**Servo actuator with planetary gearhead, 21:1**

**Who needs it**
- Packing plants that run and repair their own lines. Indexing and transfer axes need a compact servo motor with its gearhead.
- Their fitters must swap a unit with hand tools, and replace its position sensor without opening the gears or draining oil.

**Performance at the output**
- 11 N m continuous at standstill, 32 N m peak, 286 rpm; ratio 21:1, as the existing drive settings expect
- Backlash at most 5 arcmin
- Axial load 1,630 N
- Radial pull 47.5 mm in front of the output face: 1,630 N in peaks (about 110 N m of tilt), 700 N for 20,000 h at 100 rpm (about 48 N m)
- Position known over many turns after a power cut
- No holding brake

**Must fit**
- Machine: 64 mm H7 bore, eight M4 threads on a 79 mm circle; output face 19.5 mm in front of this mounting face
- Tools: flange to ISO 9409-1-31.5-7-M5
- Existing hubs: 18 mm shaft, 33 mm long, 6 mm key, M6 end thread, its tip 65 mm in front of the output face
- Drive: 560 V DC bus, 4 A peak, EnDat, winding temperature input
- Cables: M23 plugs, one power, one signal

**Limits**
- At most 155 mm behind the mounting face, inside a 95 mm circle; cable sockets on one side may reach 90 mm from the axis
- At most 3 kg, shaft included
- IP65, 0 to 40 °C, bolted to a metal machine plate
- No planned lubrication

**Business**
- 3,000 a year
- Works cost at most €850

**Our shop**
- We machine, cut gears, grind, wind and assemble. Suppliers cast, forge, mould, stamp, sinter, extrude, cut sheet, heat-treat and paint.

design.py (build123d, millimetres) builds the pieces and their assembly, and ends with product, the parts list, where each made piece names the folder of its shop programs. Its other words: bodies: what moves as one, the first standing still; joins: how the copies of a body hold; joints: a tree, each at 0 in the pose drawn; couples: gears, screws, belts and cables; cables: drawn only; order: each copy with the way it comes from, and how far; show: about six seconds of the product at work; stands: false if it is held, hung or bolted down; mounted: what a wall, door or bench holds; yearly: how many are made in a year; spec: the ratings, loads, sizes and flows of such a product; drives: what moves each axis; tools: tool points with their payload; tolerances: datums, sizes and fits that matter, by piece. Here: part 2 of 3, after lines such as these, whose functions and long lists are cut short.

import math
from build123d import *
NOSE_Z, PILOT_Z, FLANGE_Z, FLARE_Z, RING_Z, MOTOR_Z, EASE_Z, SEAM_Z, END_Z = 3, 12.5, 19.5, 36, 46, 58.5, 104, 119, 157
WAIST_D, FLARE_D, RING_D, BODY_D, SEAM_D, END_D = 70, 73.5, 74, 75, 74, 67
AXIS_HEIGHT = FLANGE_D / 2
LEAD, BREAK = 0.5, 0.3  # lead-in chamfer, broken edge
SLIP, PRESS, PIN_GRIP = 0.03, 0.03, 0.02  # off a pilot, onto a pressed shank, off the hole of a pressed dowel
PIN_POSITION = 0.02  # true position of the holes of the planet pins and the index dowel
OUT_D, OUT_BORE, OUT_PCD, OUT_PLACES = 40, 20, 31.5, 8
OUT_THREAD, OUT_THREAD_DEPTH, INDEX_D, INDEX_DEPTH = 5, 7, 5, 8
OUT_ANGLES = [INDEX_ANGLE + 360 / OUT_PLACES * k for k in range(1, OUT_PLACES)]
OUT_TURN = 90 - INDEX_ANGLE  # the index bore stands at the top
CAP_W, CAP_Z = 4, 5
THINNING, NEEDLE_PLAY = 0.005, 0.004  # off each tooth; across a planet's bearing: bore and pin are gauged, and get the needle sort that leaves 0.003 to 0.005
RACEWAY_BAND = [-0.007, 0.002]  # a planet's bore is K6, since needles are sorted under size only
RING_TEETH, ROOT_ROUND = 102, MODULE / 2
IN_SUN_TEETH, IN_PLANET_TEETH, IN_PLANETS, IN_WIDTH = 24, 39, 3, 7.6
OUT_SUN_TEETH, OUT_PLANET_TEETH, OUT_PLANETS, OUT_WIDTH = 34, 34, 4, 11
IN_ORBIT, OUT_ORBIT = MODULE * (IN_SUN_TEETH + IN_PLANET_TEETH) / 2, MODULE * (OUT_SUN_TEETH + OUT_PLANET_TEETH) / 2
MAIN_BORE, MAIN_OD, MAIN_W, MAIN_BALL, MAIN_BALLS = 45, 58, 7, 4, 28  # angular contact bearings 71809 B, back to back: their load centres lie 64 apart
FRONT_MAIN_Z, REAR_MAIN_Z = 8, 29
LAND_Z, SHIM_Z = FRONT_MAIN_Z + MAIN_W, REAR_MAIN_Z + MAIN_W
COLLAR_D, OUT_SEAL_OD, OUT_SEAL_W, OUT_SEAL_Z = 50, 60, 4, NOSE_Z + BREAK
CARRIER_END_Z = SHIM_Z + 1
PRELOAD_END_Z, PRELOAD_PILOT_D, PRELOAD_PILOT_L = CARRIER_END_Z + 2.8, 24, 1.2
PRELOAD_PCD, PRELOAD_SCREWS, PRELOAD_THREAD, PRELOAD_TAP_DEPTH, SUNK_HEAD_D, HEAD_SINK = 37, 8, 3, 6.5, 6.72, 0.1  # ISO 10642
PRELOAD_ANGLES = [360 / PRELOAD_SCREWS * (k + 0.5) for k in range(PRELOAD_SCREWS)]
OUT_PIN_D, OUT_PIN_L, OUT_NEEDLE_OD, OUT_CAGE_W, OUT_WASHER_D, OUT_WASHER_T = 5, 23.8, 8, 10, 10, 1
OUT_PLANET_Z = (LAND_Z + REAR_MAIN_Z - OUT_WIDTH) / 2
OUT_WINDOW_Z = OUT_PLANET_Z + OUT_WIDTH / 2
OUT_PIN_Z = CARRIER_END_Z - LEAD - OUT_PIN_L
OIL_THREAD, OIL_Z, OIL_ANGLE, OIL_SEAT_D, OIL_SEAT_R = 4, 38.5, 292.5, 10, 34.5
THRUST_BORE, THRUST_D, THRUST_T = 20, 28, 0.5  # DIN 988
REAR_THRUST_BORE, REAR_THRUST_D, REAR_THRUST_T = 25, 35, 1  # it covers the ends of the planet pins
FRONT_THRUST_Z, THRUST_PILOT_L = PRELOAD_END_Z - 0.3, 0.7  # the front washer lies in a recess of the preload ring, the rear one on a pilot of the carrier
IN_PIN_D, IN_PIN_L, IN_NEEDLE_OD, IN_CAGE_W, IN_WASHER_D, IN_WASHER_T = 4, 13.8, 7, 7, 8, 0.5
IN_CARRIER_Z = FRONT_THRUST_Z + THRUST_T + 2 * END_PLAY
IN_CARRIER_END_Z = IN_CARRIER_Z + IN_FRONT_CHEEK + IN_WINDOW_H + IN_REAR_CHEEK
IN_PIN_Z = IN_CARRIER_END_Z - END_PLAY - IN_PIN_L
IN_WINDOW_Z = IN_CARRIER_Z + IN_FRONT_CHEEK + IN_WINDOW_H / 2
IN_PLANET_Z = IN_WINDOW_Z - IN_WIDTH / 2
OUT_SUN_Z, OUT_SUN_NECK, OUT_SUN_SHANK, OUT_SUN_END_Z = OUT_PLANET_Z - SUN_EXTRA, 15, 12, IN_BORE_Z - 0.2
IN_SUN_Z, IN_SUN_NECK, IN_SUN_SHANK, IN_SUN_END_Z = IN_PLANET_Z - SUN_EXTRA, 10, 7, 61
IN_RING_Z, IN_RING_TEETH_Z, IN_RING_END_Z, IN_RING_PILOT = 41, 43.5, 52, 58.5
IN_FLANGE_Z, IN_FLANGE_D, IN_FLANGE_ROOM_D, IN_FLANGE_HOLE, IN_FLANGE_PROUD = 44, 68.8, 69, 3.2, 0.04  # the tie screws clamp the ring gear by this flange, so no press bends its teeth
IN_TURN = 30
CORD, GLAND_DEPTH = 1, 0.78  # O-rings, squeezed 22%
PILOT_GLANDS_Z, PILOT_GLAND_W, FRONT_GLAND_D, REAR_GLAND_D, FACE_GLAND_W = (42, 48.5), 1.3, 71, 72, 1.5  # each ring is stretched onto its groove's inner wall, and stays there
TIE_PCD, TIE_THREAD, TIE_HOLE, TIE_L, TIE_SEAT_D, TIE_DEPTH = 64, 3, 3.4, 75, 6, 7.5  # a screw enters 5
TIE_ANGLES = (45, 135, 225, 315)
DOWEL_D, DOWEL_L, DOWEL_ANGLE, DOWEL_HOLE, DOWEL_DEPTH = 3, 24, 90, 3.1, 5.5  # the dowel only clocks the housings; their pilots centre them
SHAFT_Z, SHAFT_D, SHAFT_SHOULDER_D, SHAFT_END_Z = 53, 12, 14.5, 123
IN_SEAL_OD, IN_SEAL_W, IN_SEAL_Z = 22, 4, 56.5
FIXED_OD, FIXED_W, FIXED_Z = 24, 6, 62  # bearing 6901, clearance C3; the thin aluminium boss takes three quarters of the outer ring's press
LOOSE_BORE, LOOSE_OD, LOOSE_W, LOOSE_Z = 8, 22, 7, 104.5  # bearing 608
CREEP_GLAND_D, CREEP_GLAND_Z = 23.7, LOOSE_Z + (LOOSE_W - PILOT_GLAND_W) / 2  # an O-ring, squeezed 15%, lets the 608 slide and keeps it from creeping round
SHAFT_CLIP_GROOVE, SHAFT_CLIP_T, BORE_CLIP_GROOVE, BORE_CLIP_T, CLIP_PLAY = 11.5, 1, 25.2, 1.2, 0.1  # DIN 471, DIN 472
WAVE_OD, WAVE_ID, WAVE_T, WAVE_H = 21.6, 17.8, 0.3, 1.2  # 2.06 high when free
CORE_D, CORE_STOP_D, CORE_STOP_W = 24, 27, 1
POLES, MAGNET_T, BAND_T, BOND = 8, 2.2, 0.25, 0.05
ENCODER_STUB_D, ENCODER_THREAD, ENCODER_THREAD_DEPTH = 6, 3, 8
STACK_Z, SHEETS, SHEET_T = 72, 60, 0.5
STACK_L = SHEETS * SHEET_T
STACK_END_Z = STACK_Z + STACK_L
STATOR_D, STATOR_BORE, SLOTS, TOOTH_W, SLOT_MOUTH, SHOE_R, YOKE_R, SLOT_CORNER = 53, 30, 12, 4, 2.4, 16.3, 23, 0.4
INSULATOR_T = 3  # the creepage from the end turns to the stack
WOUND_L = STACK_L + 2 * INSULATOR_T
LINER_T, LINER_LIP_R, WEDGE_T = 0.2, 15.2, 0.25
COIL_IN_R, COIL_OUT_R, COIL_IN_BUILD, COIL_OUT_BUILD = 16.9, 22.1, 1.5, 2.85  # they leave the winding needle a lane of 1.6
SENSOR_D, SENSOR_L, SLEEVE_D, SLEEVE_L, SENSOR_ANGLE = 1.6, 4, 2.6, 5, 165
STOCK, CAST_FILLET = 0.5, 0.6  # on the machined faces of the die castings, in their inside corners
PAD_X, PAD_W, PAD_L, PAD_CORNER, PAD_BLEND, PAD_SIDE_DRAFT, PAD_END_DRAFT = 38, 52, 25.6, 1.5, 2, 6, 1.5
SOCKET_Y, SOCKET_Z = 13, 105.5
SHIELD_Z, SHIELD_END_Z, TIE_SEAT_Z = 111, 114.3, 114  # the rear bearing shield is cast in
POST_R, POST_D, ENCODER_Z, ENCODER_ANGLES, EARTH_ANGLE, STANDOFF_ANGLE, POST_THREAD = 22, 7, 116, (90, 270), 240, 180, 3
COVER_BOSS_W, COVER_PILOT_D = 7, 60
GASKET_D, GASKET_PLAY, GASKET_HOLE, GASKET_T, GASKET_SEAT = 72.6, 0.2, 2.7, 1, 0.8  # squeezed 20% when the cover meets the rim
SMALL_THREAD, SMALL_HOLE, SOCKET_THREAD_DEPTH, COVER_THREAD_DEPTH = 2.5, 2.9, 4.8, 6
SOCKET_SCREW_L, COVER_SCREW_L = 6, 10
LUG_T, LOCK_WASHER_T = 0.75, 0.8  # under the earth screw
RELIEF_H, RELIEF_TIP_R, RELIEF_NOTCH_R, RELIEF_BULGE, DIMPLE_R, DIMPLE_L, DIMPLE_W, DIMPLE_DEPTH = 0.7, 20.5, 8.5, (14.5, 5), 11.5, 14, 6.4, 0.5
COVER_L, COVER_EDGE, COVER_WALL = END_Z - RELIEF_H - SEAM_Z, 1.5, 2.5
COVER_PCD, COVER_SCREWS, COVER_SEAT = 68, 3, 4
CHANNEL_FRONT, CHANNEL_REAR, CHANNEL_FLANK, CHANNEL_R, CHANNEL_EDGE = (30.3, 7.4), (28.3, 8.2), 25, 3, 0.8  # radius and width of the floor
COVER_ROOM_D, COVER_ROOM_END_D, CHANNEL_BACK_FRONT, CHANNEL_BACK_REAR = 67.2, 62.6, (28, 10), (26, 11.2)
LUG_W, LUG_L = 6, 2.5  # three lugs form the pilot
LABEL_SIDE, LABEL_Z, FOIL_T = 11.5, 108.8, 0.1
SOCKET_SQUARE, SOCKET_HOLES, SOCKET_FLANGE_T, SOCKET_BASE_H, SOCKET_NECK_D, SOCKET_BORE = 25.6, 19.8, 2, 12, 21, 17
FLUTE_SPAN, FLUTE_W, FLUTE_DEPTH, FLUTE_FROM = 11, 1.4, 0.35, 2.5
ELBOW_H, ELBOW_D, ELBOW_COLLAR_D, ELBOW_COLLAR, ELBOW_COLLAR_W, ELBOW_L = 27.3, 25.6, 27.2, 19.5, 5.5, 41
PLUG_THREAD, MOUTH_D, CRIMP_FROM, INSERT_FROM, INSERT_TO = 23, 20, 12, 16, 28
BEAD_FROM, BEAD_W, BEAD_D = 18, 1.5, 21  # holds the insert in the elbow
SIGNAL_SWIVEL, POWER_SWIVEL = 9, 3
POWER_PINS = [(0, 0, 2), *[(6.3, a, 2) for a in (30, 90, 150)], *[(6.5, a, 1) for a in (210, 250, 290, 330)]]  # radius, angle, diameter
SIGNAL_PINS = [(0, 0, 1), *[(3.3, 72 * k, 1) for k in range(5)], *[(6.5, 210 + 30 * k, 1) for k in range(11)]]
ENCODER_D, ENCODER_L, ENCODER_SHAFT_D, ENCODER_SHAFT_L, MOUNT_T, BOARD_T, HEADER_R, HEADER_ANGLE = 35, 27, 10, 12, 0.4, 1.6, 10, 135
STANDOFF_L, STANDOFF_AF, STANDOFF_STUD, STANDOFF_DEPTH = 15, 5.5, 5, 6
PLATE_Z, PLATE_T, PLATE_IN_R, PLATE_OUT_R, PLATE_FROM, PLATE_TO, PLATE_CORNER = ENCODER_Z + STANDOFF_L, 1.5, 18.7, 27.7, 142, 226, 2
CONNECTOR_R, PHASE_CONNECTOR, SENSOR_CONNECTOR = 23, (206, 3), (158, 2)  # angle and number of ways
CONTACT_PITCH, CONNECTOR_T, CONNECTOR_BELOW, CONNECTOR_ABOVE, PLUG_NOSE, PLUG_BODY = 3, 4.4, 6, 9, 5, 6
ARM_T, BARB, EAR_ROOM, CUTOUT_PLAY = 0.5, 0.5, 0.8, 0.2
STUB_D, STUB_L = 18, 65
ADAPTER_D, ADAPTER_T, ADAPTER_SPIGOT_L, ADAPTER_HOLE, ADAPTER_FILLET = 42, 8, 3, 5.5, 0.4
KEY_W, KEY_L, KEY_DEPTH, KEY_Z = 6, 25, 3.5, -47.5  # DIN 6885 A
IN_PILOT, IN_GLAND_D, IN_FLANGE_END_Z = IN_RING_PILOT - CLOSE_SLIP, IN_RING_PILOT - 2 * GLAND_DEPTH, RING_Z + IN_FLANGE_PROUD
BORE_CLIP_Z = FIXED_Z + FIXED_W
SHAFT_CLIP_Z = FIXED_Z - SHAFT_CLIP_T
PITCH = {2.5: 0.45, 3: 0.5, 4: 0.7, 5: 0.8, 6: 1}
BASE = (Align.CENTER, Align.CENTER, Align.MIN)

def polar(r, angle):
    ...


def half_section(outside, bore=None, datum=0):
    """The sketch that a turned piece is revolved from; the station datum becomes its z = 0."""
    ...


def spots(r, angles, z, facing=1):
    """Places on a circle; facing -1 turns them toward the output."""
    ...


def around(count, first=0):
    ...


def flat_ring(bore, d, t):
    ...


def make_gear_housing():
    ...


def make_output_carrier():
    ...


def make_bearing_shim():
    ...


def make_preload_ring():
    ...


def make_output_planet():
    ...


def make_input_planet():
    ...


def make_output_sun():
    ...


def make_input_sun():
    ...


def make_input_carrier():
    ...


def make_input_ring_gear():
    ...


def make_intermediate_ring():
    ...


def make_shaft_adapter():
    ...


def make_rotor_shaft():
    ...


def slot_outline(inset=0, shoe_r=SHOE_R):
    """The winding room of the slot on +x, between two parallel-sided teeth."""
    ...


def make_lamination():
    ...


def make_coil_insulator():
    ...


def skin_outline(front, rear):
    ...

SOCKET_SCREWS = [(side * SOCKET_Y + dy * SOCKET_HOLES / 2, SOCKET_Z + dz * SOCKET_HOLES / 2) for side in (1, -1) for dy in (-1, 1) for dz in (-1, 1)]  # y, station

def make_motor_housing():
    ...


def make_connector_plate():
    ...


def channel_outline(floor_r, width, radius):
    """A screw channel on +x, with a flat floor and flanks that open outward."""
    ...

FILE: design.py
def relief_outline():
    with BuildSketch(mode=Mode.PRIVATE) as relief:
        with BuildLine():
            for angle in around(3, 60):
                along, across = Vector(polar(1, angle)), Vector(polar(1, angle + 90))
                flanks = [along * RELIEF_BULGE[0] + across * side * RELIEF_BULGE[1] for side in (-1, 1)]
                tips = [along * (RELIEF_TIP_R - 1) + across * side * 1.8 for side in (-1, 1)]
                ThreePointArc(polar(RELIEF_NOTCH_R, angle - 60), flanks[0], tips[0])
                ThreePointArc(tips[0], along * RELIEF_TIP_R, tips[1])
                ThreePointArc(tips[1], flanks[1], polar(RELIEF_NOTCH_R, angle + 60))
        make_face()
    return relief.sketch


def cover_skin():
    """The outside of the die casting, with stock on the joint face."""
    with BuildPart(mode=Mode.PRIVATE) as skin:
        revolve(half_section([(SEAM_D + 0.07, -STOCK), (END_D, COVER_L)]), Axis.Z)
        for angle in around(COVER_SCREWS):
            for z, floor in ((COVER_SEAT, CHANNEL_FRONT), (COVER_L, CHANNEL_REAR)):
                with BuildSketch(Plane.XY.offset(z)):
                    add(channel_outline(*floor, CHANNEL_R), rotation=angle)
            loft(ruled=True, mode=Mode.SUBTRACT)
        fillet([e for e in skin.edges() if e.geom_type != GeomType.CIRCLE and e.length > COVER_L / 2 and e.center().Z > COVER_L / 2 + 1 and math.hypot(e.center().X, e.center().Y) > END_D / 2], CHANNEL_EDGE + 0.9)
        fillet(skin.faces().sort_by(Axis.Z)[-1].edges(), COVER_EDGE)
        with BuildSketch(Plane.XY.offset(COVER_L)):
            add(relief_outline())
        extrude(amount=RELIEF_H, taper=25)
        for angle in around(3, 60):
            for depth in (0, DIMPLE_DEPTH):
                with BuildSketch(Plane.XY.offset(COVER_L + RELIEF_H - depth)), Locations(polar(DIMPLE_R, angle)):
                    Ellipse(DIMPLE_L / 2 - depth, DIMPLE_W / 2 - depth, rotation=angle)
            loft(ruled=True, mode=Mode.SUBTRACT)
    return skin.part


def cover_room():
    depth = COVER_L - COVER_WALL
    with BuildPart(mode=Mode.PRIVATE) as room:
        revolve(half_section([(COVER_ROOM_D, -STOCK), (COVER_ROOM_END_D, depth)]), Axis.Z)
        for angle in around(COVER_SCREWS):
            for z, back in ((-STOCK, CHANNEL_BACK_FRONT), (depth, CHANNEL_BACK_REAR)):
                with BuildSketch(Plane.XY.offset(z)):
                    add(channel_outline(*back, CHANNEL_R), rotation=angle)
            loft(ruled=True, mode=Mode.SUBTRACT)
        fillet([e for e in room.edges() if abs(e.start_point().Z - e.end_point().Z) > depth and e.geom_type != GeomType.LINE and math.hypot(e.center().X, e.center().Y) > COVER_ROOM_END_D / 2], 1.8)
        fillet(room.faces().sort_by(Axis.Z)[-1].edges(), 1.2)
    return room.part


def cover_lugs():
    """The pilot as cast."""
    inner, outer = CHANNEL_BACK_FRONT[0] + 0.1, COVER_PILOT_D / 2 + STOCK
    with BuildPart(mode=Mode.PRIVATE) as lugs:
        with BuildSketch(Plane.XY.offset(-STOCK)), PolarLocations((inner + outer) / 2, COVER_SCREWS):
            RectangleRounded(outer - inner, LUG_W, 0.6)
        extrude(amount=-LUG_L, taper=3)
    return lugs.part


COVER_PILOT = [(COVER_PILOT_D - 2 * SLIP, -LUG_L, BREAK), (COVER_PILOT_D - 2 * SLIP, 0), (SEAM_D + 2, 0)]


def make_cover():
    with BuildPart() as cover:
        add(cover_skin())
        add(cover_room(), mode=Mode.SUBTRACT)
        add(cover_lugs())
        revolve(half_section([*COVER_PILOT, (SEAM_D + 2, END_Z - SEAM_Z + 1)]), Axis.Z, mode=Mode.INTERSECT)
        with Locations(spots(COVER_PCD / 2, around(COVER_SCREWS), 0)):
            Hole(SMALL_HOLE / 2, COVER_SEAT + 0.1)
    return cover.part


def make_cover_gasket():
    with BuildPart() as gasket:
        with BuildSketch():
            Circle((GASKET_D - GASKET_PLAY) / 2)
            Circle(COVER_ROOM_D / 2, mode=Mode.SUBTRACT)
            with PolarLocations(COVER_PCD / 2 - 1.2, COVER_SCREWS):
                RectangleRounded(4.6, COVER_BOSS_W, 1.5)
            with PolarLocations(COVER_PCD / 2, COVER_SCREWS):
                Circle(GASKET_HOLE / 2, mode=Mode.SUBTRACT)
        extrude(amount=GASKET_T)
    return gasket.part


# ================================================================ bought parts
def cap_screw(d, length):
    """ISO 4762."""
    head, key = {3: (5.5, 2.5), 5: (8.5, 4)}[d]
    with BuildPart() as screw:
        revolve(half_section([(d, -length, 0.12 * d), (d, 0), (head, 0), (head, d, 0.1 * d)]), Axis.Z)
        with BuildSketch(Plane.XY.offset(d)):
            RegularPolygon(key / 2, 6, major_radius=False)
        extrude(amount=-0.55 * d, mode=Mode.SUBTRACT)
    return screw.part


def button_screw(d, length):
    """ISO 7380."""
    head, high, key = {3: (5.7, 1.65, 2), 4: (7.6, 2.2, 2.5)}[d]
    with BuildPart() as screw:
        with BuildSketch(Plane.XZ):
            with BuildLine():
                Polyline((0.22 * head, high), (0, high), (0, -length), (0.38 * d, -length), (d / 2, 0.12 * d - length), (d / 2, 0), (head / 2, 0), (head / 2, 0.15 * high))
                RadiusArc((head / 2, 0.15 * high), (0.22 * head, high), -0.6 * head)
            make_face()
        revolve(axis=Axis.Z)
        with BuildSketch(Plane.XY.offset(high)):
            RegularPolygon(key / 2, 6, major_radius=False)
        extrude(amount=-0.6 * high, mode=Mode.SUBTRACT)
    return screw.part


def sunk_screw(d, length):
    """ISO 10642 M3; its top lies on z = 0."""
    with BuildPart() as screw:
        revolve(half_section([(d, -length, 0.1 * d), (d, (d - SUNK_HEAD_D) / 2), (SUNK_HEAD_D, 0)]), Axis.Z)
        with BuildSketch():
            RegularPolygon(1, 6, major_radius=False)
        extrude(amount=-1.3, mode=Mode.SUBTRACT)
    return screw.part


def cheese_screw(d, length):
    """ISO 14580 M2.5, with a hexalobular socket T8."""
    head, high, socket = 4.5, 1.85, 2.4
    with BuildPart() as screw:
        revolve(half_section([(d, -length, 0.12 * d), (d, 0), (head, 0), (head, high)]), Axis.Z)
        fillet(screw.edges().group_by(Axis.Z)[-1], 0.5)
        with BuildSketch(Plane.XY.offset(high)):
            Circle(socket / 2)
            with PolarLocations(0.54 * socket, 6):
                Circle(0.18 * socket, mode=Mode.SUBTRACT)
        extrude(amount=-0.5 * high, mode=Mode.SUBTRACT)
    return screw.part


def dowel(d, length, edge=None):
    with BuildPart() as pin:
        revolve(half_section([(d, z, edge or 0.1 * d) for z in (0, length)]), Axis.Z)
    return pin.part


def o_ring(bore, cord):
    with BuildPart() as ring:
        Torus((bore + cord) / 2, cord / 2)
    return ring.part


def main_ring(bore, d):
    """A ring of the 71809, with its raceway."""
    with BuildPart() as ring:
        revolve(half_section([(d, 0, BREAK), (d, MAIN_W, BREAK)], [(bore, 0, BREAK), (bore, MAIN_W, BREAK)]), Axis.Z)
        with Locations((0, 0, MAIN_W / 2)):
            Torus((MAIN_BORE + MAIN_OD) / 4, MAIN_BALL / 2 + 0.02, mode=Mode.SUBTRACT)
    return ring.part


def make_main_outer_ring():
    return main_ring(MAIN_OD - 4.4, MAIN_OD)


def make_main_inner_ring():
    return main_ring(MAIN_BORE, MAIN_BORE + 4.4)


def make_main_balls():
    pitch_r = (MAIN_BORE + MAIN_OD) / 4
    with BuildPart() as balls:
        with Locations((0, 0, MAIN_W / 2 + 0.3)):
            add(flat_ring(2 * pitch_r - 1.4, 2 * pitch_r + 1.4, 2.2))  # the cage
        with Locations((0, 0, MAIN_W / 2)), PolarLocations(pitch_r, MAIN_BALLS):
            Sphere(MAIN_BALL / 2)
    return balls.part


def sealed_bearing(bore, split, d, width):
    """Inner ring with its raceway, and outer ring with balls and shields."""
    pitch_r, ball_r = (bore + d) / 4, 0.28 * (d - bore) / 2
    with BuildPart() as inner:
        revolve(half_section([(split, 0), (split, width)], [(bore, 0, BREAK), (bore, width, BREAK)]), Axis.Z)
        with Locations((0, 0, width / 2)):
            Torus(pitch_r, ball_r + 0.02, mode=Mode.SUBTRACT)
    with BuildPart() as outer:
        lip = d - (split - bore)
        revolve(half_section([(d, 0, BREAK), (d, width, BREAK)], [(lip, 0), (lip, BREAK), (split + 0.1, BREAK), (split + 0.1, width - BREAK), (lip, width - BREAK), (lip, width)]), Axis.Z)
        with Locations((0, 0, width / 2)):
            Torus(pitch_r, ball_r)
    return inner.part, outer.part


def needle_cage(bore, d, width, needles):
    pitch_r, size = (bore + d) / 4, (d - bore) / 2
    with BuildPart() as cage:
        with Locations((0, 0, 0.1)):
            add(flat_ring(2 * pitch_r - size / 2, 2 * pitch_r + size / 2, width - 0.2))
        with Locations((0, 0, width / 2)), PolarLocations(pitch_r, needles):
            Cylinder((size - NEEDLE_PLAY / 2) / 2, width - 2)  # sorted under size
    return cage.part


def shaft_seal(bore, d, width):
    """DIN 3760 A; the air side lies on z = 0."""
    h = (d - bore) / 2
    case = [(0.9, 0), (1, 0.1), (1, 0.9), (0.93, 1), (0.76, 1), (0.72, 0.28), (0.36, 0.28), (0.3, 0.45), (0.42, 0.6), (0.42, 0.88), (0.2, 0.95), (0, 0.72), (0.16, 0.28), (0.2, 0)]
    with BuildPart() as seal:
        with BuildSketch(Plane.XZ):
            Polygon([(bore / 2 + a * h, b * width) for a, b in case], align=None)
        revolve(axis=Axis.Z)
    return seal.part


def make_centre_cap():
    with BuildPart() as cap:
        revolve(half_section([(OUT_BORE, 0, BREAK), (OUT_BORE, CAP_W, BREAK)], [(0, 0), (0, 1.2), (OUT_BORE - 3, 1.2), (OUT_BORE - 3, CAP_W)]), Axis.Z)
    return cap.part


def make_shaft_circlip():
    inner, lug, wide, gap, hole = SHAFT_CLIP_GROOVE / 2, 3.3, 1.8, 3.3, 1.7
    with BuildPart() as clip:
        with BuildSketch():
            with Locations((0, 0.2 * wide)):
                Circle(inner + 0.8 * wide)
            with Locations((0, -0.6 * inner)):
                Rectangle(gap + 4 * hole, inner + lug, align=(Align.CENTER, Align.MAX))
            Circle(inner + lug, mode=Mode.INTERSECT)
            Circle(inner, mode=Mode.SUBTRACT)
            Rectangle(gap, 2 * (inner + lug), align=(Align.CENTER, Align.MAX), mode=Mode.SUBTRACT)
            with Locations([polar(inner + lug / 2, a) for a in (243, 297)]):
                Circle(hole / 2, mode=Mode.SUBTRACT)
        extrude(amount=SHAFT_CLIP_T)
    return clip.part


def make_bore_circlip():
    outer, lug, wide, gap, hole = BORE_CLIP_GROOVE / 2, 4.4, 2.6, 5.2, 2
    with BuildPart() as clip:
        with BuildSketch():
            Circle(outer)
            with Locations((0, -0.2 * wide)):
                Circle(outer - 0.8 * wide, mode=Mode.SUBTRACT)
            with Locations([polar(outer - lug / 2 - 0.05, a) for a in (243, 297)]):
                Circle(lug / 2 - 0.1)
                Circle(hole / 2, mode=Mode.SUBTRACT)
            Rectangle(gap, 2 * outer, align=(Align.CENTER, Align.MAX), mode=Mode.SUBTRACT)
        extrude(amount=BORE_CLIP_T)
    return clip.part


def make_wave_washer():
    wave = (WAVE_H - WAVE_T) / 2
    edges = [Edge.make_spline([(*polar(d / 2, a), wave + wave * math.cos(math.radians(3 * a))) for a in around(36)], periodic=True) for d in (WAVE_ID, WAVE_OD)]
    with BuildPart() as washer:
        extrude(Face.make_surface_from_curves(*edges), amount=WAVE_T, dir=(0, 0, 1))
    return washer.part


def make_magnet():
    bore = CORE_D + 2 * BOND
    with BuildPart() as magnet:
        revolve(half_section([(bore + 2 * MAGNET_T, 0), (bore + 2 * MAGNET_T, STACK_L)], [(bore, 0, BREAK), (bore, STACK_L, BREAK)]), Axis.Z)
    return magnet.part


def make_rotor_band():
    bore = CORE_D + 2 * (BOND + MAGNET_T)
    return flat_ring(bore, bore + 2 * BAND_T, STACK_L)


def make_slot_liner():
    """It runs through both insulators, and its lips line the slot's mouth, so that no steel lies bare to the wire."""
    with BuildPart() as liner:
        with BuildSketch():
            add(slot_outline())
            with Locations((LINER_LIP_R, 0)):
                Rectangle(COIL_IN_R - LINER_LIP_R, SLOT_MOUTH, align=(Align.MIN, Align.CENTER))
            add(slot_outline(LINER_T), mode=Mode.SUBTRACT)
            Rectangle(2 * COIL_IN_R, SLOT_MOUTH - 2 * LINER_T, mode=Mode.SUBTRACT)
        extrude(amount=WOUND_L)
    return liner.part


def make_slot_wedge():
    """Folded to a T: its foot shuts the slot's mouth, and its doubled stem parts the two phases."""
    with BuildPart() as wedge:
        with BuildSketch():
            Circle(SHOE_R + LINER_T + WEDGE_T)
            Rectangle(2 * YOKE_R, 2 * WEDGE_T)
            add(slot_outline(LINER_T), mode=Mode.INTERSECT)
        extrude(amount=WOUND_L)
    return wedge.part


def make_coil():
    """Wound round the tooth on +x; its build grows with the slot."""
    wide = TOOTH_W + 2 * LINER_T
    with BuildPart() as coil:
        for r, build in ((COIL_IN_R, COIL_IN_BUILD), (COIL_OUT_R, COIL_OUT_BUILD)):
            with BuildSketch(Plane.YZ.offset(r)), Locations((0, STACK_L / 2)):
                RectangleRounded(wide + 2 * build, WOUND_L + 2 * build, build + 0.3)
        loft(ruled=True)
        with Locations((COIL_IN_R, 0, STACK_L / 2)):
            Box(2 * STATOR_BORE, wide, WOUND_L, mode=Mode.SUBTRACT)
    return coil.part


def make_temperature_sensor():
    """Its leads leave on z = 0."""
    with BuildPart() as sensor:
        Cylinder(SENSOR_D / 2, SENSOR_L, align=BASE)
        fillet(sensor.edges().filter_by(GeomType.CIRCLE), 0.2)
    return sensor.part


def make_sensor_sleeve():
    """Two shrunk layers, welded shut at the tip and sealed onto the leads."""
    mouth = (SENSOR_L - SLEEVE_L) / 2
    with BuildPart() as sleeve:
        revolve(half_section([(SLEEVE_D, mouth), (SLEEVE_D, mouth + SLEEVE_L, BREAK)], [(SENSOR_D, mouth), (SENSOR_D, SENSOR_L), (0, SENSOR_L), (0, mouth + SLEEVE_L)]), Axis.Z)
    return sleeve.part


def make_encoder_case():
    with BuildPart() as case:
        revolve(half_section([(ENCODER_D - 12, MOUNT_T), (ENCODER_D - 12, 3), (ENCODER_D, 3, LEAD), (ENCODER_D, ENCODER_L, LEAD)],
                             [(ENCODER_SHAFT_D + 0.1, MOUNT_T), (ENCODER_SHAFT_D + 0.1, ENCODER_SHAFT_L + 0.1), (7, ENCODER_SHAFT_L + 0.1), (7, ENCODER_L)]), Axis.Z)
        with BuildSketch():  # the spring mount: stiff against turning, soft along the axis
            Circle(ENCODER_D / 2 - 3)
            SlotCenterToCenter(2 * POST_R, POST_D, rotation=90)
            Circle(ENCODER_SHAFT_D / 2 + 2, mode=Mode.SUBTRACT)
            with Locations([polar(POST_R, a) for a in ENCODER_ANGLES]):
                Circle(TIE_HOLE / 2, mode=Mode.SUBTRACT)
        extrude(amount=MOUNT_T)
    return case.part


def make_encoder_shaft():
    seat = SHAFT_END_Z - ENCODER_Z
    with BuildPart() as shaft:
        revolve(half_section([(ENCODER_SHAFT_D, 0), (ENCODER_SHAFT_D, ENCODER_SHAFT_L)], [(ENCODER_STUB_D, 0, BREAK), (ENCODER_STUB_D, seat), (TIE_HOLE, seat), (TIE_HOLE, ENCODER_SHAFT_L)]), Axis.Z)
    return shaft.part


def make_encoder_board():
    """The encoder's own board, with its chips and its keyed 15-way header on +x."""
    with BuildPart() as board:
        add(flat_ring(7, ENCODER_D - 2, BOARD_T))
        with Locations((0, 0, BOARD_T)):
            with PolarLocations(HEADER_R, 3, 100, 240):
                Box(6, 6, 1.2, align=BASE)
            with Locations((HEADER_R, 0)):
                Box(5, 12, 3, align=BASE)
                with Locations((0, 0, 0.5)):
                    Box(3.6, 10.6, 3, align=BASE, mode=Mode.SUBTRACT)
                with Locations((-2, 0, 0.5)):
                    Box(2, 2.1, 3, align=BASE, mode=Mode.SUBTRACT)
    return board.part


def make_encoder_plug():
    with BuildPart() as plug:
        Box(3.6 + PRESS, 10.6 + PRESS, 2.5, align=BASE)
        with Locations((-2, 0, 0)):
            Box(1, 2, 2.5, align=BASE)  # key
        with Locations((0, 0, 2.5)):
            Box(5, 12, 4, align=BASE)
    return plug.part


def connector_w(ways):
    return ways * CONTACT_PITCH + 0.7


def connector_housing(ways):
    """It snaps through the plate, whose underside is z = 0; the latch's ramp lies on +x."""
    half = connector_w(ways) / 2
    with BuildPart() as housing:
        with BuildSketch(Plane.YZ):
            with Locations((0, -CONNECTOR_BELOW)):
                Rectangle(2 * half, CONNECTOR_BELOW + CONNECTOR_ABOVE, align=(Align.CENTER, Align.MIN))
            Rectangle(2 * (half + EAR_ROOM), PLATE_T, align=(Align.CENTER, Align.MIN))
            with Locations((0, PLATE_T)):
                Rectangle(2 * (half + EAR_ROOM + BARB + CUTOUT_PLAY), 1, align=(Align.CENTER, Align.MIN))
            ear = [(half - ARM_T, -CONNECTOR_BELOW), (half, -CONNECTOR_BELOW), (half + EAR_ROOM + BARB + 0.1, -0.1), (half + EAR_ROOM + BARB + 0.1 - ARM_T, -0.1)]
            Polygon(ear, align=None)
            Polygon([(-y, z) for y, z in reversed(ear)], align=None)
        extrude(amount=CONNECTOR_T / 2, both=True)
        with BuildSketch(Plane.XZ), Locations((CONNECTOR_T / 2, CONNECTOR_ABOVE - 2.5)):
            Polygon((0, 0), (BARB + 0.1, 0), (0, 2), align=None)
        extrude(amount=1, both=True)
        with Locations((0, 0, CONNECTOR_ABOVE - PLUG_NOSE)):
            Box(CONNECTOR_T - 1.2, 2 * half - 1.2, PLUG_NOSE, align=BASE, mode=Mode.SUBTRACT)
            with Locations((-CONNECTOR_T / 2, CONTACT_PITCH / 2)):  # keyway
                Box(2, 1.1, PLUG_NOSE, align=BASE, mode=Mode.SUBTRACT)
    return housing.part


def connector_plug(ways):
    """Its shoulder lies on z = 0."""
    wide, arm = connector_w(ways), BARB + 0.2
    with BuildPart() as plug:
        Box(CONNECTOR_T, wide, PLUG_BODY, align=BASE)
        with Locations((0, 0, 0.2 - PLUG_NOSE)):
            Box(CONNECTOR_T - 1.3, wide - 1.3, PLUG_NOSE, align=BASE)
            with Locations((0.5 - CONNECTOR_T / 2, CONTACT_PITCH / 2)):  # key
                Box(1, 1, PLUG_NOSE, align=BASE)
        with BuildSketch(Plane.XZ), Locations((CONNECTOR_T / 2, 0)):  # latch
            Polygon((0, PLUG_BODY), (0, PLUG_BODY - 1), (arm, PLUG_BODY - 1), (arm, -2.6), (0.1, -2.6), (arm, -4.2), (arm + ARM_T, -4.2), (arm + ARM_T, PLUG_BODY), align=None)
        extrude(amount=1.5, both=True)
    return plug.part


def make_standoff():
    with BuildPart() as standoff:
        with BuildSketch():
            RegularPolygon(STANDOFF_AF / 2, 6, major_radius=False, rotation=30)
        extrude(amount=STANDOFF_L)
        revolve(half_section([(POST_THREAD, -STANDOFF_STUD, BREAK), (POST_THREAD, 0)]), Axis.Z)
        with Locations((0, 0, STANDOFF_L)):
            Hole(POST_THREAD / 2, STANDOFF_DEPTH)
    return standoff.part


def make_earth_lug():
    with BuildPart() as lug:
        with BuildSketch():
            Circle(2.85)
            Rectangle(5, 2.8, align=(Align.MIN, Align.CENTER))
            Circle(1.6, mode=Mode.SUBTRACT)
        extrude(amount=LUG_T)
        with BuildSketch(Plane.YZ.offset(4.2)), Locations((0, 1.65)):
            Circle(1.65)
            Circle(0.9, mode=Mode.SUBTRACT)
        extrude(amount=4.8)
    return lug.part


def make_lock_washer():
    """DIN 127 B for M3, pressed flat."""
    with BuildPart() as washer:
        add(flat_ring(3.6, 6.2, LOCK_WASHER_T))
        with Locations((3.1, 0, LOCK_WASHER_T / 2)):
            Box(3.1, 0.25, 3.2, rotation=(30, 0, 0), mode=Mode.SUBTRACT)
    return washer.part


def make_socket_base():
    """A socket stands on z = 0 and swivels about z; its mouth points along +x."""
    with BuildPart() as base:
        with BuildSketch():
            RectangleRounded(SOCKET_SQUARE, SOCKET_SQUARE, 2)
        extrude(amount=SOCKET_BASE_H)
        revolve(half_section([(38, 0), (38, SOCKET_FLANGE_T), (29.5, SOCKET_FLANGE_T), (29.5, SOCKET_BASE_H - 2), (SOCKET_SQUARE - 0.4, SOCKET_BASE_H)],
                             [(SOCKET_BORE, 0), (SOCKET_BORE, 4), (SOCKET_NECK_D, 4), (SOCKET_NECK_D, SOCKET_BASE_H)]), Axis.Z, mode=Mode.INTERSECT)
        add(flat_ring(SOCKET_BORE + 1, SOCKET_BORE + 5, 1.15), mode=Mode.SUBTRACT)
        with GridLocations(SOCKET_HOLES, SOCKET_HOLES, 2, 2):
            Hole(SMALL_HOLE / 2)
            with Locations((0, 0, SOCKET_FLANGE_T)):
                Cylinder(2.7, SOCKET_BASE_H, align=BASE, mode=Mode.SUBTRACT)
        with Locations((0, 0, FLUTE_FROM)), PolarLocations(SOCKET_SQUARE / 2, 4), GridLocations(0, FLUTE_SPAN, 1, 2):  # two shallow flutes in each side
            Box(2 * FLUTE_DEPTH, FLUTE_W, SOCKET_BASE_H, align=BASE, mode=Mode.SUBTRACT)
    return base.part


def mouth_plane(x):
    return Plane((x, 0, ELBOW_H), x_dir=(0, 0, -1), z_dir=(1, 0, 0))


def make_socket_elbow():
    mitre = Plane((0, 0, ELBOW_H), z_dir=(1, 0, 1))
    groove = ELBOW_COLLAR + ELBOW_COLLAR_W
    turns = [(PLUG_THREAD - 0.9 * (k % 2), groove + 3 + k / 2) for k in range(21)]
    with BuildPart(mode=Mode.PRIVATE) as upright:
        revolve(half_section([(SOCKET_NECK_D, 4), (SOCKET_NECK_D, SOCKET_BASE_H), (ELBOW_D - 2, SOCKET_BASE_H), (ELBOW_D - 2, SOCKET_BASE_H + 2), (ELBOW_D, SOCKET_BASE_H + 3.2), (ELBOW_D, 2 * ELBOW_H)],
                             [(SOCKET_BORE, 4), (SOCKET_BORE, SOCKET_BASE_H + 1), (MOUTH_D, SOCKET_BASE_H + 3), (MOUTH_D, 2 * ELBOW_H)]), Axis.Z)
        split(bisect_by=mitre, keep=Keep.BOTTOM)
    with BuildPart(mode=Mode.PRIVATE) as barrel:
        revolve(half_section([(ELBOW_D, -ELBOW_D), (ELBOW_D, ELBOW_COLLAR), (ELBOW_COLLAR_D, ELBOW_COLLAR, BREAK), (ELBOW_COLLAR_D, groove, LEAD), (PLUG_THREAD - 2, groove), (PLUG_THREAD - 2, groove + 2),
                              (PLUG_THREAD, groove + 2), *turns, (PLUG_THREAD - 0.8, groove + 13.5), (PLUG_THREAD - 0.8, ELBOW_L, BREAK)], [(MOUTH_D, -ELBOW_D), (MOUTH_D, ELBOW_L, 0.2)]), Axis.Z)
        with Locations((0, 0, BEAD_FROM)):
            Cylinder(BEAD_D / 2, BEAD_W, align=BASE, mode=Mode.SUBTRACT)
        with Locations((0, 0, groove + 2.5)), PolarLocations(PLUG_THREAD / 2 + 0.3, 3, 5):  # lanes for a quick-lock plug
            Box(2.4, 8, ELBOW_L, align=BASE, mode=Mode.SUBTRACT)
        with Locations((-MOUTH_D / 2, 0, INSERT_TO)):  # keyway
            Box(0.8, 1.6, ELBOW_L, align=BASE, mode=Mode.SUBTRACT)
    with BuildPart() as elbow:
        with Locations(mouth_plane(0)):
            add(barrel.part)
        split(bisect_by=mitre, keep=Keep.TOP)
        add(upright.part)
    return elbow.part


def socket_insert(pins, face):
    with BuildPart() as insert:
        with BuildSketch(mouth_plane(INSERT_FROM)):
            Circle(MOUTH_D / 2)
        extrude(amount=face - INSERT_FROM)
        with Locations(mouth_plane(BEAD_FROM)):
            Cylinder(BEAD_D / 2, BEAD_W, align=BASE)
        with BuildSketch(mouth_plane(INSERT_TO)):
            Circle(MOUTH_D / 2 - 0.9)
        extrude(amount=ELBOW_L, mode=Mode.SUBTRACT)
        add(socket_contacts(pins, ELBOW_L), mode=Mode.SUBTRACT)
    return insert.part


def socket_contacts(pins, tip):
    with BuildPart(mode=Mode.PRIVATE) as contacts:
        for r, angle, d in pins:
            with Locations(mouth_plane(CRIMP_FROM)), Locations(polar(r, angle)):
                Cylinder(d / 2, tip - CRIMP_FROM, align=BASE)
                with Locations((0, 0, BEAD_FROM - CRIMP_FROM)):  # the collar that latches in the insert
                    Cylinder(d / 2 + BREAK, BEAD_W, align=BASE)
        for edge in contacts.edges().filter_by(GeomType.CIRCLE).group_by(Axis.X)[-1].group_by(SortBy.RADIUS):
            chamfer(edge, edge[0].radius / 2)
    return contacts.part


def foil(outline):
    """A label that lies on the motor housing, centred on +x."""
    with BuildPart() as label:
        extrude(Plane.YZ * outline, amount=BODY_D)
        revolve(half_section([(d + 2 * FOIL_T, z) for d, z in skin_outline(MOTOR_Z, SEAM_Z + 1)], skin_outline(MOTOR_Z, SEAM_Z + 1), LABEL_Z), Axis.Z, mode=Mode.INTERSECT)
    return label.part


def make_warning_label():
    high = LABEL_SIDE * math.sqrt(3) / 2
    with BuildSketch() as outline:
        Polygon((0, 0), (LABEL_SIDE / 2, high), (-LABEL_SIDE / 2, high), align=None)
        fillet(outline.vertices(), 0.4)
    return foil(outline.sketch)


def make_rating_plate():
    with BuildSketch() as outline, Locations((0, -28)):
        RectangleRounded(18, 32, 1.5)
    return foil(outline.sketch)


def make_key():
    with BuildPart() as key:
        with BuildSketch():
            SlotOverall(KEY_L, KEY_W)
        extrude(amount=KEY_W)
        chamfer(key.edges().filter_by(Plane.XY), BREAK)
    return key.part


# ================================================================ places
LYING = Location((0, 0, AXIS_HEIGHT), (90, 0, 0))  # the output points along +y


def at(z, angle=0, r=0, spin=0):
    return LYING * Rot(0, 0, angle) * Pos(r, 0, z) * Rot(0, 0, spin)


def socket_at(side, swivel=0):
    return LYING * Plane((-PAD_X, side * SOCKET_Y, SOCKET_Z), x_dir=(0, 0, 1), z_dir=(-1, 0, 0)).location * Rot(0, 0, swivel)


def sun_turn(carrier_turn, teeth, planet_teeth):
    """Where a sun stands when its planets have rolled to carrier_turn in the ring."""
    return carrier_turn * (1 + RING_TEETH / teeth) + (0 if planet_teeth % 2 else 180 / teeth)


FLIP = Rot(180, 0, 0)
OUT_ORBITS, IN_ORBITS = around(OUT_PLANETS, OUT_TURN), around(IN_PLANETS, IN_TURN)
OIL_PORT = at(OIL_Z, OIL_ANGLE, OIL_SEAT_R) * Rot(0, 90, 0)
SIGNAL, POWER = socket_at(1, SIGNAL_SWIVEL), socket_at(-1, POWER_SWIVEL)
SENSOR_R, SENSOR_Z = 21.6, STACK_END_Z + INSULATOR_T + 1.55  # in the notch between two coil heads
SENSOR = at(SENSOR_Z, SENSOR_ANGLE, SENSOR_R) * Rot(0, -90, 0)
PLUG_Z = ENCODER_Z + ENCODER_L + BOARD_T + 0.5
EARTH_LUG = at(ENCODER_Z, EARTH_ANGLE, POST_R, -75)

if __name__ == "__main__":
    main_outer, main_inner, main_balls = make_main_outer_ring(), make_main_inner_ring(), make_main_balls()
    fixed_inner, fixed_outer = sealed_bearing(SHAFT_D, 15.8, FIXED_OD, FIXED_W)
    loose_inner, loose_outer = sealed_bearing(LOOSE_BORE, 12.5, LOOSE_OD, LOOSE_W)

    out_planet, out_needles, out_pin = make_output_planet(), needle_cage(OUT_PIN_D, OUT_NEEDLE_OD, OUT_CAGE_W, 9), dowel(OUT_PIN_D, OUT_PIN_L, 0.2)
    in_planet, in_needles, in_pin = make_input_planet(), needle_cage(IN_PIN_D, IN_NEEDLE_OD, IN_CAGE_W, 8), dowel(IN_PIN_D, IN_PIN_L, 0.2)
    out_washer, in_washer = flat_ring(OUT_PIN_D + 0.1, OUT_WASHER_D, OUT_WASHER_T), flat_ring(IN_PIN_D + 0.1, IN_WASHER_D, IN_WASHER_T)
    lamination, insulator, liner, wedge, coil = make_lamination(), make_coil_insulator(), make_slot_liner(), make_slot_wedge(), make_coil()
    base, elbow, base_ring, lock_ring = make_socket_base(), make_socket_elbow(), o_ring(SOCKET_BORE + 1.5, 1.5), o_ring(PLUG_THREAD - 2, 1.5)
    tie_screw, cover_screw, adapter_screw = cap_screw(TIE_THREAD, TIE_L), cheese_screw(SMALL_THREAD, COVER_SCREW_L), cap_screw(OUT_THREAD, 14)
    socket_screw, post_screw, mount_screw = cheese_screw(SMALL_THREAD, SOCKET_SCREW_L), button_screw(POST_THREAD, 6), button_screw(POST_THREAD, 5)
    preload_screw, pilot_ring = sunk_screw(PRELOAD_THREAD, 8), o_ring(IN_GLAND_D, CORD)
    lock_ring_at = mouth_plane(ELBOW_COLLAR + ELBOW_COLLAR_W + 1).location

    assembly = Compound(children=[
        at(NOSE_Z) * make_gear_housing(),  # Gear housing-1
        OIL_PORT * flat_ring(OIL_THREAD + 0.2, 8, 1),  # Oil plug ring-1
        OIL_PORT * Pos(0, 0, 1) * button_screw(OIL_THREAD, 6),  # Oil plug-1
        at(OUT_SEAL_Z) * shaft_seal(COLLAR_D, OUT_SEAL_OD, OUT_SEAL_W),  # Output seal-1
        *[at(z) * main_outer for z in (FRONT_MAIN_Z, REAR_MAIN_Z)],  # Output bearing outer ring
        *[at(z) * main_balls for z in (FRONT_MAIN_Z, REAR_MAIN_Z)],  # Output bearing balls
        *[at(z) * main_inner for z in (FRONT_MAIN_Z, REAR_MAIN_Z)],  # Output bearing inner ring
        at(0, OUT_TURN) * make_output_carrier(),  # Output carrier-1
        at(SHIM_Z) * make_bearing_shim(),  # Bearing shim-1
        at(CARRIER_END_Z, OUT_TURN) * make_preload_ring(),  # Preload ring-1
        *[at(PRELOAD_END_Z - HEAD_SINK, OUT_TURN + a, PRELOAD_PCD / 2) * preload_screw for a in PRELOAD_ANGLES],  # Preload screw
        at(CAP_Z) * make_centre_cap(),  # Centre cap-1
        *[at(OUT_PIN_Z, a, OUT_ORBIT) * out_pin for a in OUT_ORBITS],  # Output planet pin
        *[at(OUT_PLANET_Z, a, OUT_ORBIT, -a * RING_TEETH / OUT_PLANET_TEETH) * out_planet for a in OUT_ORBITS],  # Output planet
        *[at(OUT_WINDOW_Z - OUT_CAGE_W / 2, a, OUT_ORBIT) * out_needles for a in OUT_ORBITS],  # Output needle cage
        *[at(z, a, OUT_ORBIT) * out_washer for a in OUT_ORBITS for z in (OUT_WINDOW_Z - OUT_CAGE_W / 2 - OUT_WASHER_T, OUT_WINDOW_Z + OUT_CAGE_W / 2)],  # Output planet washer
        at(OUT_SUN_Z, sun_turn(OUT_TURN, OUT_SUN_TEETH, OUT_PLANET_TEETH)) * make_output_sun(),  # Output sun-1
        at(IN_CARRIER_Z, IN_TURN) * make_input_carrier(),  # Input carrier-1
        at(FRONT_THRUST_Z) * flat_ring(THRUST_BORE + 0.06, THRUST_D, THRUST_T),  # Front thrust washer-1
        at(IN_CARRIER_END_Z) * flat_ring(REAR_THRUST_BORE + 0.06, REAR_THRUST_D, REAR_THRUST_T),  # Rear thrust washer-1
        *[at(IN_PIN_Z, a, IN_ORBIT) * in_pin for a in IN_ORBITS],  # Input planet pin
        *[at(IN_PLANET_Z, a, IN_ORBIT, -a * RING_TEETH / IN_PLANET_TEETH) * in_planet for a in IN_ORBITS],  # Input planet
        *[at(IN_WINDOW_Z - IN_CAGE_W / 2, a, IN_ORBIT) * in_needles for a in IN_ORBITS],  # Input needle cage
        *[at(z, a, IN_ORBIT) * in_washer for a in IN_ORBITS for z in (IN_WINDOW_Z - IN_CAGE_W / 2 - IN_WASHER_T, IN_WINDOW_Z + IN_CAGE_W / 2)],  # Input planet washer
        at(IN_RING_Z) * make_input_ring_gear(),  # Input ring gear-1
        *[at(z + PILOT_GLAND_W / 2) * pilot_ring for z in PILOT_GLANDS_Z],  # Pilot O-ring
        at(RING_Z) * make_intermediate_ring(),  # Intermediate ring-1
        at(RING_Z + GLAND_DEPTH / 2) * o_ring(FRONT_GLAND_D - FACE_GLAND_W, CORD),  # Front face O-ring-1
        at(MOTOR_Z - GLAND_DEPTH / 2) * o_ring(REAR_GLAND_D - FACE_GLAND_W, CORD),  # Rear face O-ring-1
        at((IN_FLANGE_Z + MOTOR_Z - DOWEL_L) / 2, DOWEL_ANGLE, TIE_PCD / 2) * dowel(DOWEL_D, DOWEL_L),  # Body dowel-1
        at(IN_SEAL_Z + IN_SEAL_W) * FLIP * shaft_seal(SHAFT_D, IN_SEAL_OD, IN_SEAL_W),  # Input seal-1
        at(FIXED_Z) * fixed_outer,  # Front rotor bearing outer ring-1
        at(FIXED_Z) * fixed_inner,  # Front rotor bearing inner ring-1
        at(BORE_CLIP_Z) * make_bore_circlip(),  # Bore circlip-1
        at(SHAFT_CLIP_Z) * make_shaft_circlip(),  # Shaft circlip-1
        at(IN_SUN_Z, sun_turn(IN_TURN, IN_SUN_TEETH, IN_PLANET_TEETH)) * make_input_sun(),  # Input sun-1
        at(SHAFT_Z) * make_rotor_shaft(),  # Rotor shaft-1
        at(STACK_Z) * make_magnet(),  # Magnet-1
        at(STACK_Z) * make_rotor_band(),  # Rotor band-1
        at(LOOSE_Z) * loose_outer,  # Rear rotor bearing outer ring-1
        at(LOOSE_Z) * loose_inner,  # Rear rotor bearing inner ring-1
        at(CREEP_GLAND_Z + PILOT_GLAND_W / 2) * o_ring(LOOSE_OD, CORD),  # Rear bearing O-ring-1
        at(LOOSE_Z + LOOSE_W) * make_wave_washer(),  # Wave washer-1
        *[at(STACK_Z + k * SHEET_T) * lamination for k in range(SHEETS)],  # Lamination
        *[place * insulator for place in (at(STACK_Z) * FLIP, at(STACK_END_Z))],  # Coil insulator
        *[at(STACK_Z - INSULATOR_T, a) * liner for a in around(SLOTS, 180 / SLOTS)],  # Slot liner
        *[at(STACK_Z, a) * coil for a in around(SLOTS)],  # Coil
        *[at(STACK_Z - INSULATOR_T, a) * wedge for a in around(SLOTS, 180 / SLOTS)],  # Slot wedge
        SENSOR * make_temperature_sensor(),  # Temperature sensor-1
        SENSOR * make_sensor_sleeve(),  # Sensor sleeve-1
        at(MOTOR_Z) * make_motor_housing(),  # Motor housing-1
        *[at(TIE_SEAT_Z, a, TIE_PCD / 2) * tie_screw for a in TIE_ANGLES],  # Tie screw
        at(ENCODER_Z) * make_encoder_case(),  # Encoder case-1
        at(ENCODER_Z) * make_encoder_shaft(),  # Encoder shaft-1
        at(ENCODER_Z + ENCODER_L, HEADER_ANGLE) * make_encoder_board(),  # Encoder board-1
        at(PLUG_Z, HEADER_ANGLE, HEADER_R) * make_encoder_plug(),  # Encoder plug-1
        at(ENCODER_Z + ENCODER_SHAFT_L) * cap_screw(ENCODER_THREAD, 12),  # Encoder shaft screw-1
        *[at(ENCODER_Z + MOUNT_T, a, POST_R) * mount_screw for a in ENCODER_ANGLES],  # Encoder mount screw
        at(ENCODER_Z, STANDOFF_ANGLE, POST_R) * make_standoff(),  # Standoff-1
        at(PLATE_Z) * make_connector_plate(),  # Connector plate-1
        at(PLATE_Z + PLATE_T, STANDOFF_ANGLE, POST_R) * post_screw,  # Plate screw-1
        at(PLATE_Z, PHASE_CONNECTOR[0], CONNECTOR_R) * connector_housing(PHASE_CONNECTOR[1]),  # Phase connector-1
        at(PLATE_Z + CONNECTOR_ABOVE, PHASE_CONNECTOR[0], CONNECTOR_R) * connector_plug(PHASE_CONNECTOR[1]),  # Phase plug-1
        at(PLATE_Z, SENSOR_CONNECTOR[0], CONNECTOR_R) * connector_housing(SENSOR_CONNECTOR[1]),  # Sensor connector-1
        at(PLATE_Z + CONNECTOR_ABOVE, SENSOR_CONNECTOR[0], CONNECTOR_R) * connector_plug(SENSOR_CONNECTOR[1]),  # Sensor plug-1
        EARTH_LUG * make_earth_lug(),  # Earth lug-1
        EARTH_LUG * Pos(0, 0, LUG_T) * make_lock_washer(),  # Earth lock washer-1
        EARTH_LUG * Pos(0, 0, LUG_T + LOCK_WASHER_T) * post_screw,  # Earth screw-1
        socket_at(1) * base,  # Signal socket base-1
        socket_at(1) * Pos(0, 0, 0.6) * base_ring,  # Signal socket base seal-1
        SIGNAL * elbow,  # Signal socket elbow-1
        SIGNAL * lock_ring_at * lock_ring,  # Signal socket O-ring-1
        SIGNAL * socket_insert(SIGNAL_PINS, INSERT_TO),  # Signal socket insert-1
        SIGNAL * socket_contacts(SIGNAL_PINS, ELBOW_L - 3.5),  # Signal socket contacts-1
        socket_at(-1) * base,  # Power socket base-1
        socket_at(-1) * Pos(0, 0, 0.6) * base_ring,  # Power socket base seal-1
        POWER * elbow,  # Power socket elbow-1
        POWER * lock_ring_at * lock_ring,  # Power socket O-ring-1
        POWER * socket_insert(POWER_PINS, ELBOW_L - 0.5),  # Power socket insert-1
        POWER * socket_contacts(POWER_PINS, ELBOW_L - 1.5),  # Power socket contacts-1
        *[LYING * Location((-PAD_X - SOCKET_FLANGE_T, y, z), (0, -90, 0)) * socket_screw for y, z in SOCKET_SCREWS],  # Socket screw
        at(SEAM_Z - (GASKET_SEAT + GASKET_T) / 2) * make_cover_gasket(),  # Cover gasket-1
        at(SEAM_Z) * make_cover(),  # Cover-1
        *[at(SEAM_Z + COVER_SEAT, a, COVER_PCD / 2) * cover_screw for a in around(COVER_SCREWS)],  # Cover screw
        at(LABEL_Z, 90) * make_warning_label(),  # Warning label-1
        at(LABEL_Z, 310) * make_rating_plate(),  # Rating plate-1
        at(0) * make_shaft_adapter(),  # Shaft adapter-1
        at(-INDEX_DEPTH + 2, 90, OUT_PCD / 2) * dowel(INDEX_D, 12),  # Index dowel-1
        *[at(-ADAPTER_T, OUT_TURN + a, OUT_PCD / 2) * FLIP * adapter_screw for a in OUT_ANGLES],  # Adapter screw
        at(KEY_Z) * Plane.XZ.offset(STUB_D / 2 - KEY_DEPTH).location * Rot(0, 0, 90) * make_key(),  # Key-1
    ])


# ================================================================ product
def point(place):
    """In the product's frame, from a location or from (x, y, station)."""
    return [round(v, 3) for v in (place if isinstance(place, Location) else LYING * Pos(*place)).position]


def copies(name, count, first=1):
    return [f"{name}-{k}" for k in range(first, first + count)]


def made(material, finish, folder, **more):
    return {"folder": folder, "material": material, "finish": finish, **more}


def bought(name, material, finish, grams, **more):
    return {"bought": name, "material": material, "finish": finish, "grams": grams, **more}


def socket_pieces(kind, name, insert, contact_grams):
    return {f"{kind} socket base": bought(name, "zinc", "#93a09c zinc", 17), f"{kind} socket elbow": bought(name, "zinc", "#9a9f94 zinc", 48),
            f"{kind} socket base seal": bought(name, "rubber FKM", "black rubber", 0.2), f"{kind} socket O-ring": bought(name, "rubber FKM", "black rubber", 0.2),
            f"{kind} socket insert": bought(name, "PBT-GF30 V0", insert, 5), f"{kind} socket contacts": bought(name, "brass", "gold", contact_grams)}


def thread(male, d, start, end):
    return {"male": male, "d": d, "pitch": PITCH[d], "from": [0, 0, start], "to": [0, 0, end]}


def small_screw(length, grams):
    return bought(f"hexalobular cheese head screw ISO 14580 M2.5 x {length}, stainless A2", "stainless steel", "stainless steel", grams, threads=[thread(True, SMALL_THREAD, 0, -length)])


def spot(r, angle, z):
    """In a piece's own coordinates."""
    return [round(v, 3) for v in (*polar(r, angle), z)]


def pin_holes(r, angles, levels, size):
    return [{"at": spot(r, angle, z), "size": size, "position": PIN_POSITION} for angle in angles for z in levels]


def fit(d, z, size):
    return {"at": spot(d / 2, 45, z), "size": size}


def raceway(bore, width):
    return {"datums": [spot(bore / 2, 45, width / 2), spot(bore, 0, 0)], "features": [fit(bore, width / 2, RACEWAY_BAND)]}


def way(x, y, z):
    """A direction in the product's frame; z runs to the rear."""
    return [round(v, 4) for v in Vector(x, -z, y).normalized()]


def outward(angle):
    return way(*polar(1, angle), 0)


def hinge(name, on, angle=0, r=0, z=0):
    return {"name": name, "type": "hinge", "on": on, "moves": name, "at": point(at(z, angle, r)), "axis": FRONT}


def put(what, side=None, travel=0, **more):
    return {"put": [what] if isinstance(what, str) else what, **({"from": side, "travel": travel} if side else {}), **more}


def planet_steps(stage, orbits):
    """Each planet gets its needles and, stuck into its recesses with grease, its washers. It slides into its window as one; then the pins go in."""
    steps = []
    for k, angle in enumerate(orbits, 1):
        front, rear = copies(f"{stage} planet washer", 2, 2 * k - 1)
        steps += [{"group": f"{stage} planet {k}", "steps": [put(f"{stage} planet-{k}"), put(f"{stage} needle cage-{k}", REAR, 12), put(front, FRONT, 3), put(rear, REAR, 3)]},
                  put(f"@{stage} planet {k}", outward(angle), 22)]
    return [*steps, put(copies(f"{stage} planet pin", len(orbits)), REAR, 32)]


def planet_body(stage, k):
    return [f"{stage} planet-{k}", f"{stage} needle cage-{k}", *copies(f"{stage} planet washer", 2, 2 * k - 1)]


def main_bearing(k):
    return [f"Output bearing {part}-{k}" for part in ("outer ring", "balls", "inner ring")]


def rotor_bearing(end):
    return [f"{end} rotor bearing {ring} ring-1" for ring in ("outer", "inner")]


def socket_steps(kind, first_screw):
    return [put([f"{kind} socket {part}-1" for part in ("base", "base seal")], SIDE, 10), put(copies("Socket screw", 4, first_screw), SIDE, 20)]


def elbow_step(kind):
    return put([f"{kind} socket {part}-1" for part in ("elbow", "O-ring", "insert", "contacts")], SIDE, 45)


def wire(d, finish, *stops):
    return {"d": d, "finish": finish, "through": [["frame", point(p), way(*heading)] for p, heading in stops]}


def to_contact(place, pin, y, z, bend=7):
    """The stops of a lead from the pad, through the elbow, to the crimp end of a contact."""
    tail = LYING.inverse() * place * mouth_plane(CRIMP_FROM).location * Pos(*polar(*pin[:2]))
    end, along = tail.position, tail.z_axis.direction
    turn = end - along * (end.Z - z - bend)
    return [((-PAD_X, y, z), (-1, 0, 0)), ((turn.X + bend, (turn.Y + 2 * y) / 3, z), (-1, 0, 0)), (tuple(turn), tuple(along)), (tuple(end), tuple(along))]


def coil_top(r, angle, lift=0):
    build = COIL_IN_BUILD + (COIL_OUT_BUILD - COIL_IN_BUILD) * (r - COIL_IN_R) / (COIL_OUT_R - COIL_IN_R)
    return (*polar(r, angle), STACK_END_Z + INSULATOR_T + build + lift)


def coil_link(r, first, last):
    """Sleeved winding wire from one coil to the next of its phase, over the winding head."""
    return wire(0.9, "#c98a3c plastic", *[(coil_top(r, a, 0.3 if a in (first, last) else 0.6), (*polar(1, a + 90), 0)) for a in range(first, last + 1, 15)])


def cavity(connector, k, z, out=0):
    """Where a connector's way number k lies at station z, or a place so much further out."""
    angle, ways = connector
    return tuple((Rot(0, 0, angle) * Pos(CONNECTOR_R + out, (k - (ways - 1) / 2) * CONTACT_PITCH, z)).position)


def stator_lead(d, finish, connector, k, window, *first):
    """From the winding head straight back through a window of the shield, into its connector."""
    return wire(d, finish, *first, ((*window, SHIELD_END_Z - 1), BACK), (cavity(connector, k, PLATE_Z - CONNECTOR_BELOW), BACK))


def socket_lead(d, finish, connector, k, window, y, z, pin):
    """From its plug in a loop along the cover's wall, through the lower window and the pad, to its contact in the power socket."""
    top = PLATE_Z + CONNECTOR_ABOVE + PLUG_BODY
    return wire(d, finish, (cavity(connector, k, top), BACK), (cavity(connector, k, top + LOOP_R, LOOP_R), (*polar(1, connector[0]), 0)), (cavity(connector, k, top, 2 * LOOP_R), FORTH),
                *window, *to_contact(POWER, pin, y, z))


def phase_leads(k, angle, heading, rising, falling, y, pin, colour):
    start = coil_top(COIL_OUT_R - 0.8, angle, 0.6)
    return [stator_lead(1.2, f"{colour} plastic", PHASE_CONNECTOR, k, rising, (start, heading)),
            socket_lead(1.2, f"{colour} plastic", PHASE_CONNECTOR, k, [((*falling, SHIELD_Z + 1), FORTH)], y, SOCKET_Z + (1.5 if k else 0.2), pin)]


def sensor_leads(k, rising, falling, y, pin, colour):
    start = tuple((Rot(0, 0, SENSOR_ANGLE) * Pos(SENSOR_R, (k - 0.5) * SENSOR_D / 2, SENSOR_Z)).position)
    across = [((*polar(CONNECTOR_R + 2 * LOOP_R, 180), PLATE_Z - 1 + 6 * k), (0, -1, -1)), ((*falling, SHIELD_END_Z + 1), FORTH), ((*falling, SOCKET_Z + 2), FORTH)]
    return [stator_lead(0.8, f"{colour} plastic", SENSOR_CONNECTOR, k, rising, (start, (*polar(1, SENSOR_ANGLE), 0))),
            socket_lead(0.8, f"{colour} plastic", SENSOR_CONNECTOR, k, across, y, SOCKET_Z - 2, pin)]


FRONT, REAR, SIDE = way(0, 0, -1), way(0, 0, 1), outward(180)
FORTH, BACK, LOOP_R = (0, 0, -1), (0, 0, 1), 3.7
LUG_END = (LYING.inverse() * EARTH_LUG * Pos(9, 0, 1.65)).position
LUG_WAY = (LYING.inverse() * EARTH_LUG).x_axis.direction
# First coil and the lead's heading there, where it rises and where it falls through the window, its place in the pad's way, contact, colour
PHASES = ((180, (0, -1, 0), (-21.7, -8.3), (-27.6, -10.4), -9.5, POWER_PINS[3], "black"),
          (210, BACK, (-20, -10.4), (-27.2, -13), -12.5, POWER_PINS[2], "brown"),
          (240, (-0.85, 0.5, 0.1), (-18.8, -12.8), (-26.2, -15.8), -16, POWER_PINS[1], "grey"))
SENSOR_LEADS = (((-23.8, 8), (-25, -8.2), -10.5, POWER_PINS[4], "red"), ((-24.6, 7.4), (-25, -9.6), -12, POWER_PINS[5], "white"))
MAIN_BEARING = "angular contact ball bearing 71809 B, 40 degrees, 45 x 58 x 7, 5.6 kN"
KTY = "silicon temperature sensor KTY84-130, 2 mA, in a double sleeve with double-insulated leads, reinforced insulation 4 kV"
ENCODER = "multiturn absolute rotary encoder 35 mm, optical, EnDat, 512 periods, 13 + 12 bits, 5 V 0.1 A, with spring mount"
product = {
    "name": "Rotary servo actuator with two-stage planetary gearhead, size 004, 21:1",
    "yearly": 3000,
    "pieces": {
        # Such ring gears are usually nitrided; these stay as broached, at 30 HRC, so that no quench bends them. Their flanks bear 450 of 750 MPa at peak torque
        "Gear housing": made("alloy steel 42CrMo4", "#14206e paint", "gear_housing", inside="ground steel"),
        "Output carrier": made("alloy steel 42CrMo4", "ground steel", "output_carrier"),
        "Bearing shim": made("spring steel", "bright steel", "bearing_shim"),
        "Preload ring": made("alloy steel 42CrMo4", "bright steel", "preload_ring"),
        "Output planet": made("case-hardening steel 16MnCr5", "steel", "output_planet"),
        "Output sun": made("case-hardening steel 16MnCr5", "steel", "output_sun"),
        "Input carrier": made("alloy steel 42CrMo4", "bright steel", "input_carrier"),
        "Input planet": made("case-hardening steel 16MnCr5", "steel", "input_planet"),
        "Input sun": made("case-hardening steel 16MnCr5", "steel", "input_sun"),
        "Input ring gear": made("alloy steel 42CrMo4", "bright steel", "input_ring_gear"),
        "Intermediate ring": made("aluminium 6061-T6", "#6472ac paint", "intermediate_ring"),
        "Rotor shaft": made("alloy steel 42CrMo4", "ground steel", "rotor_shaft"),
        "Lamination": made("electrical steel M400-50A", "steel", "lamination"),
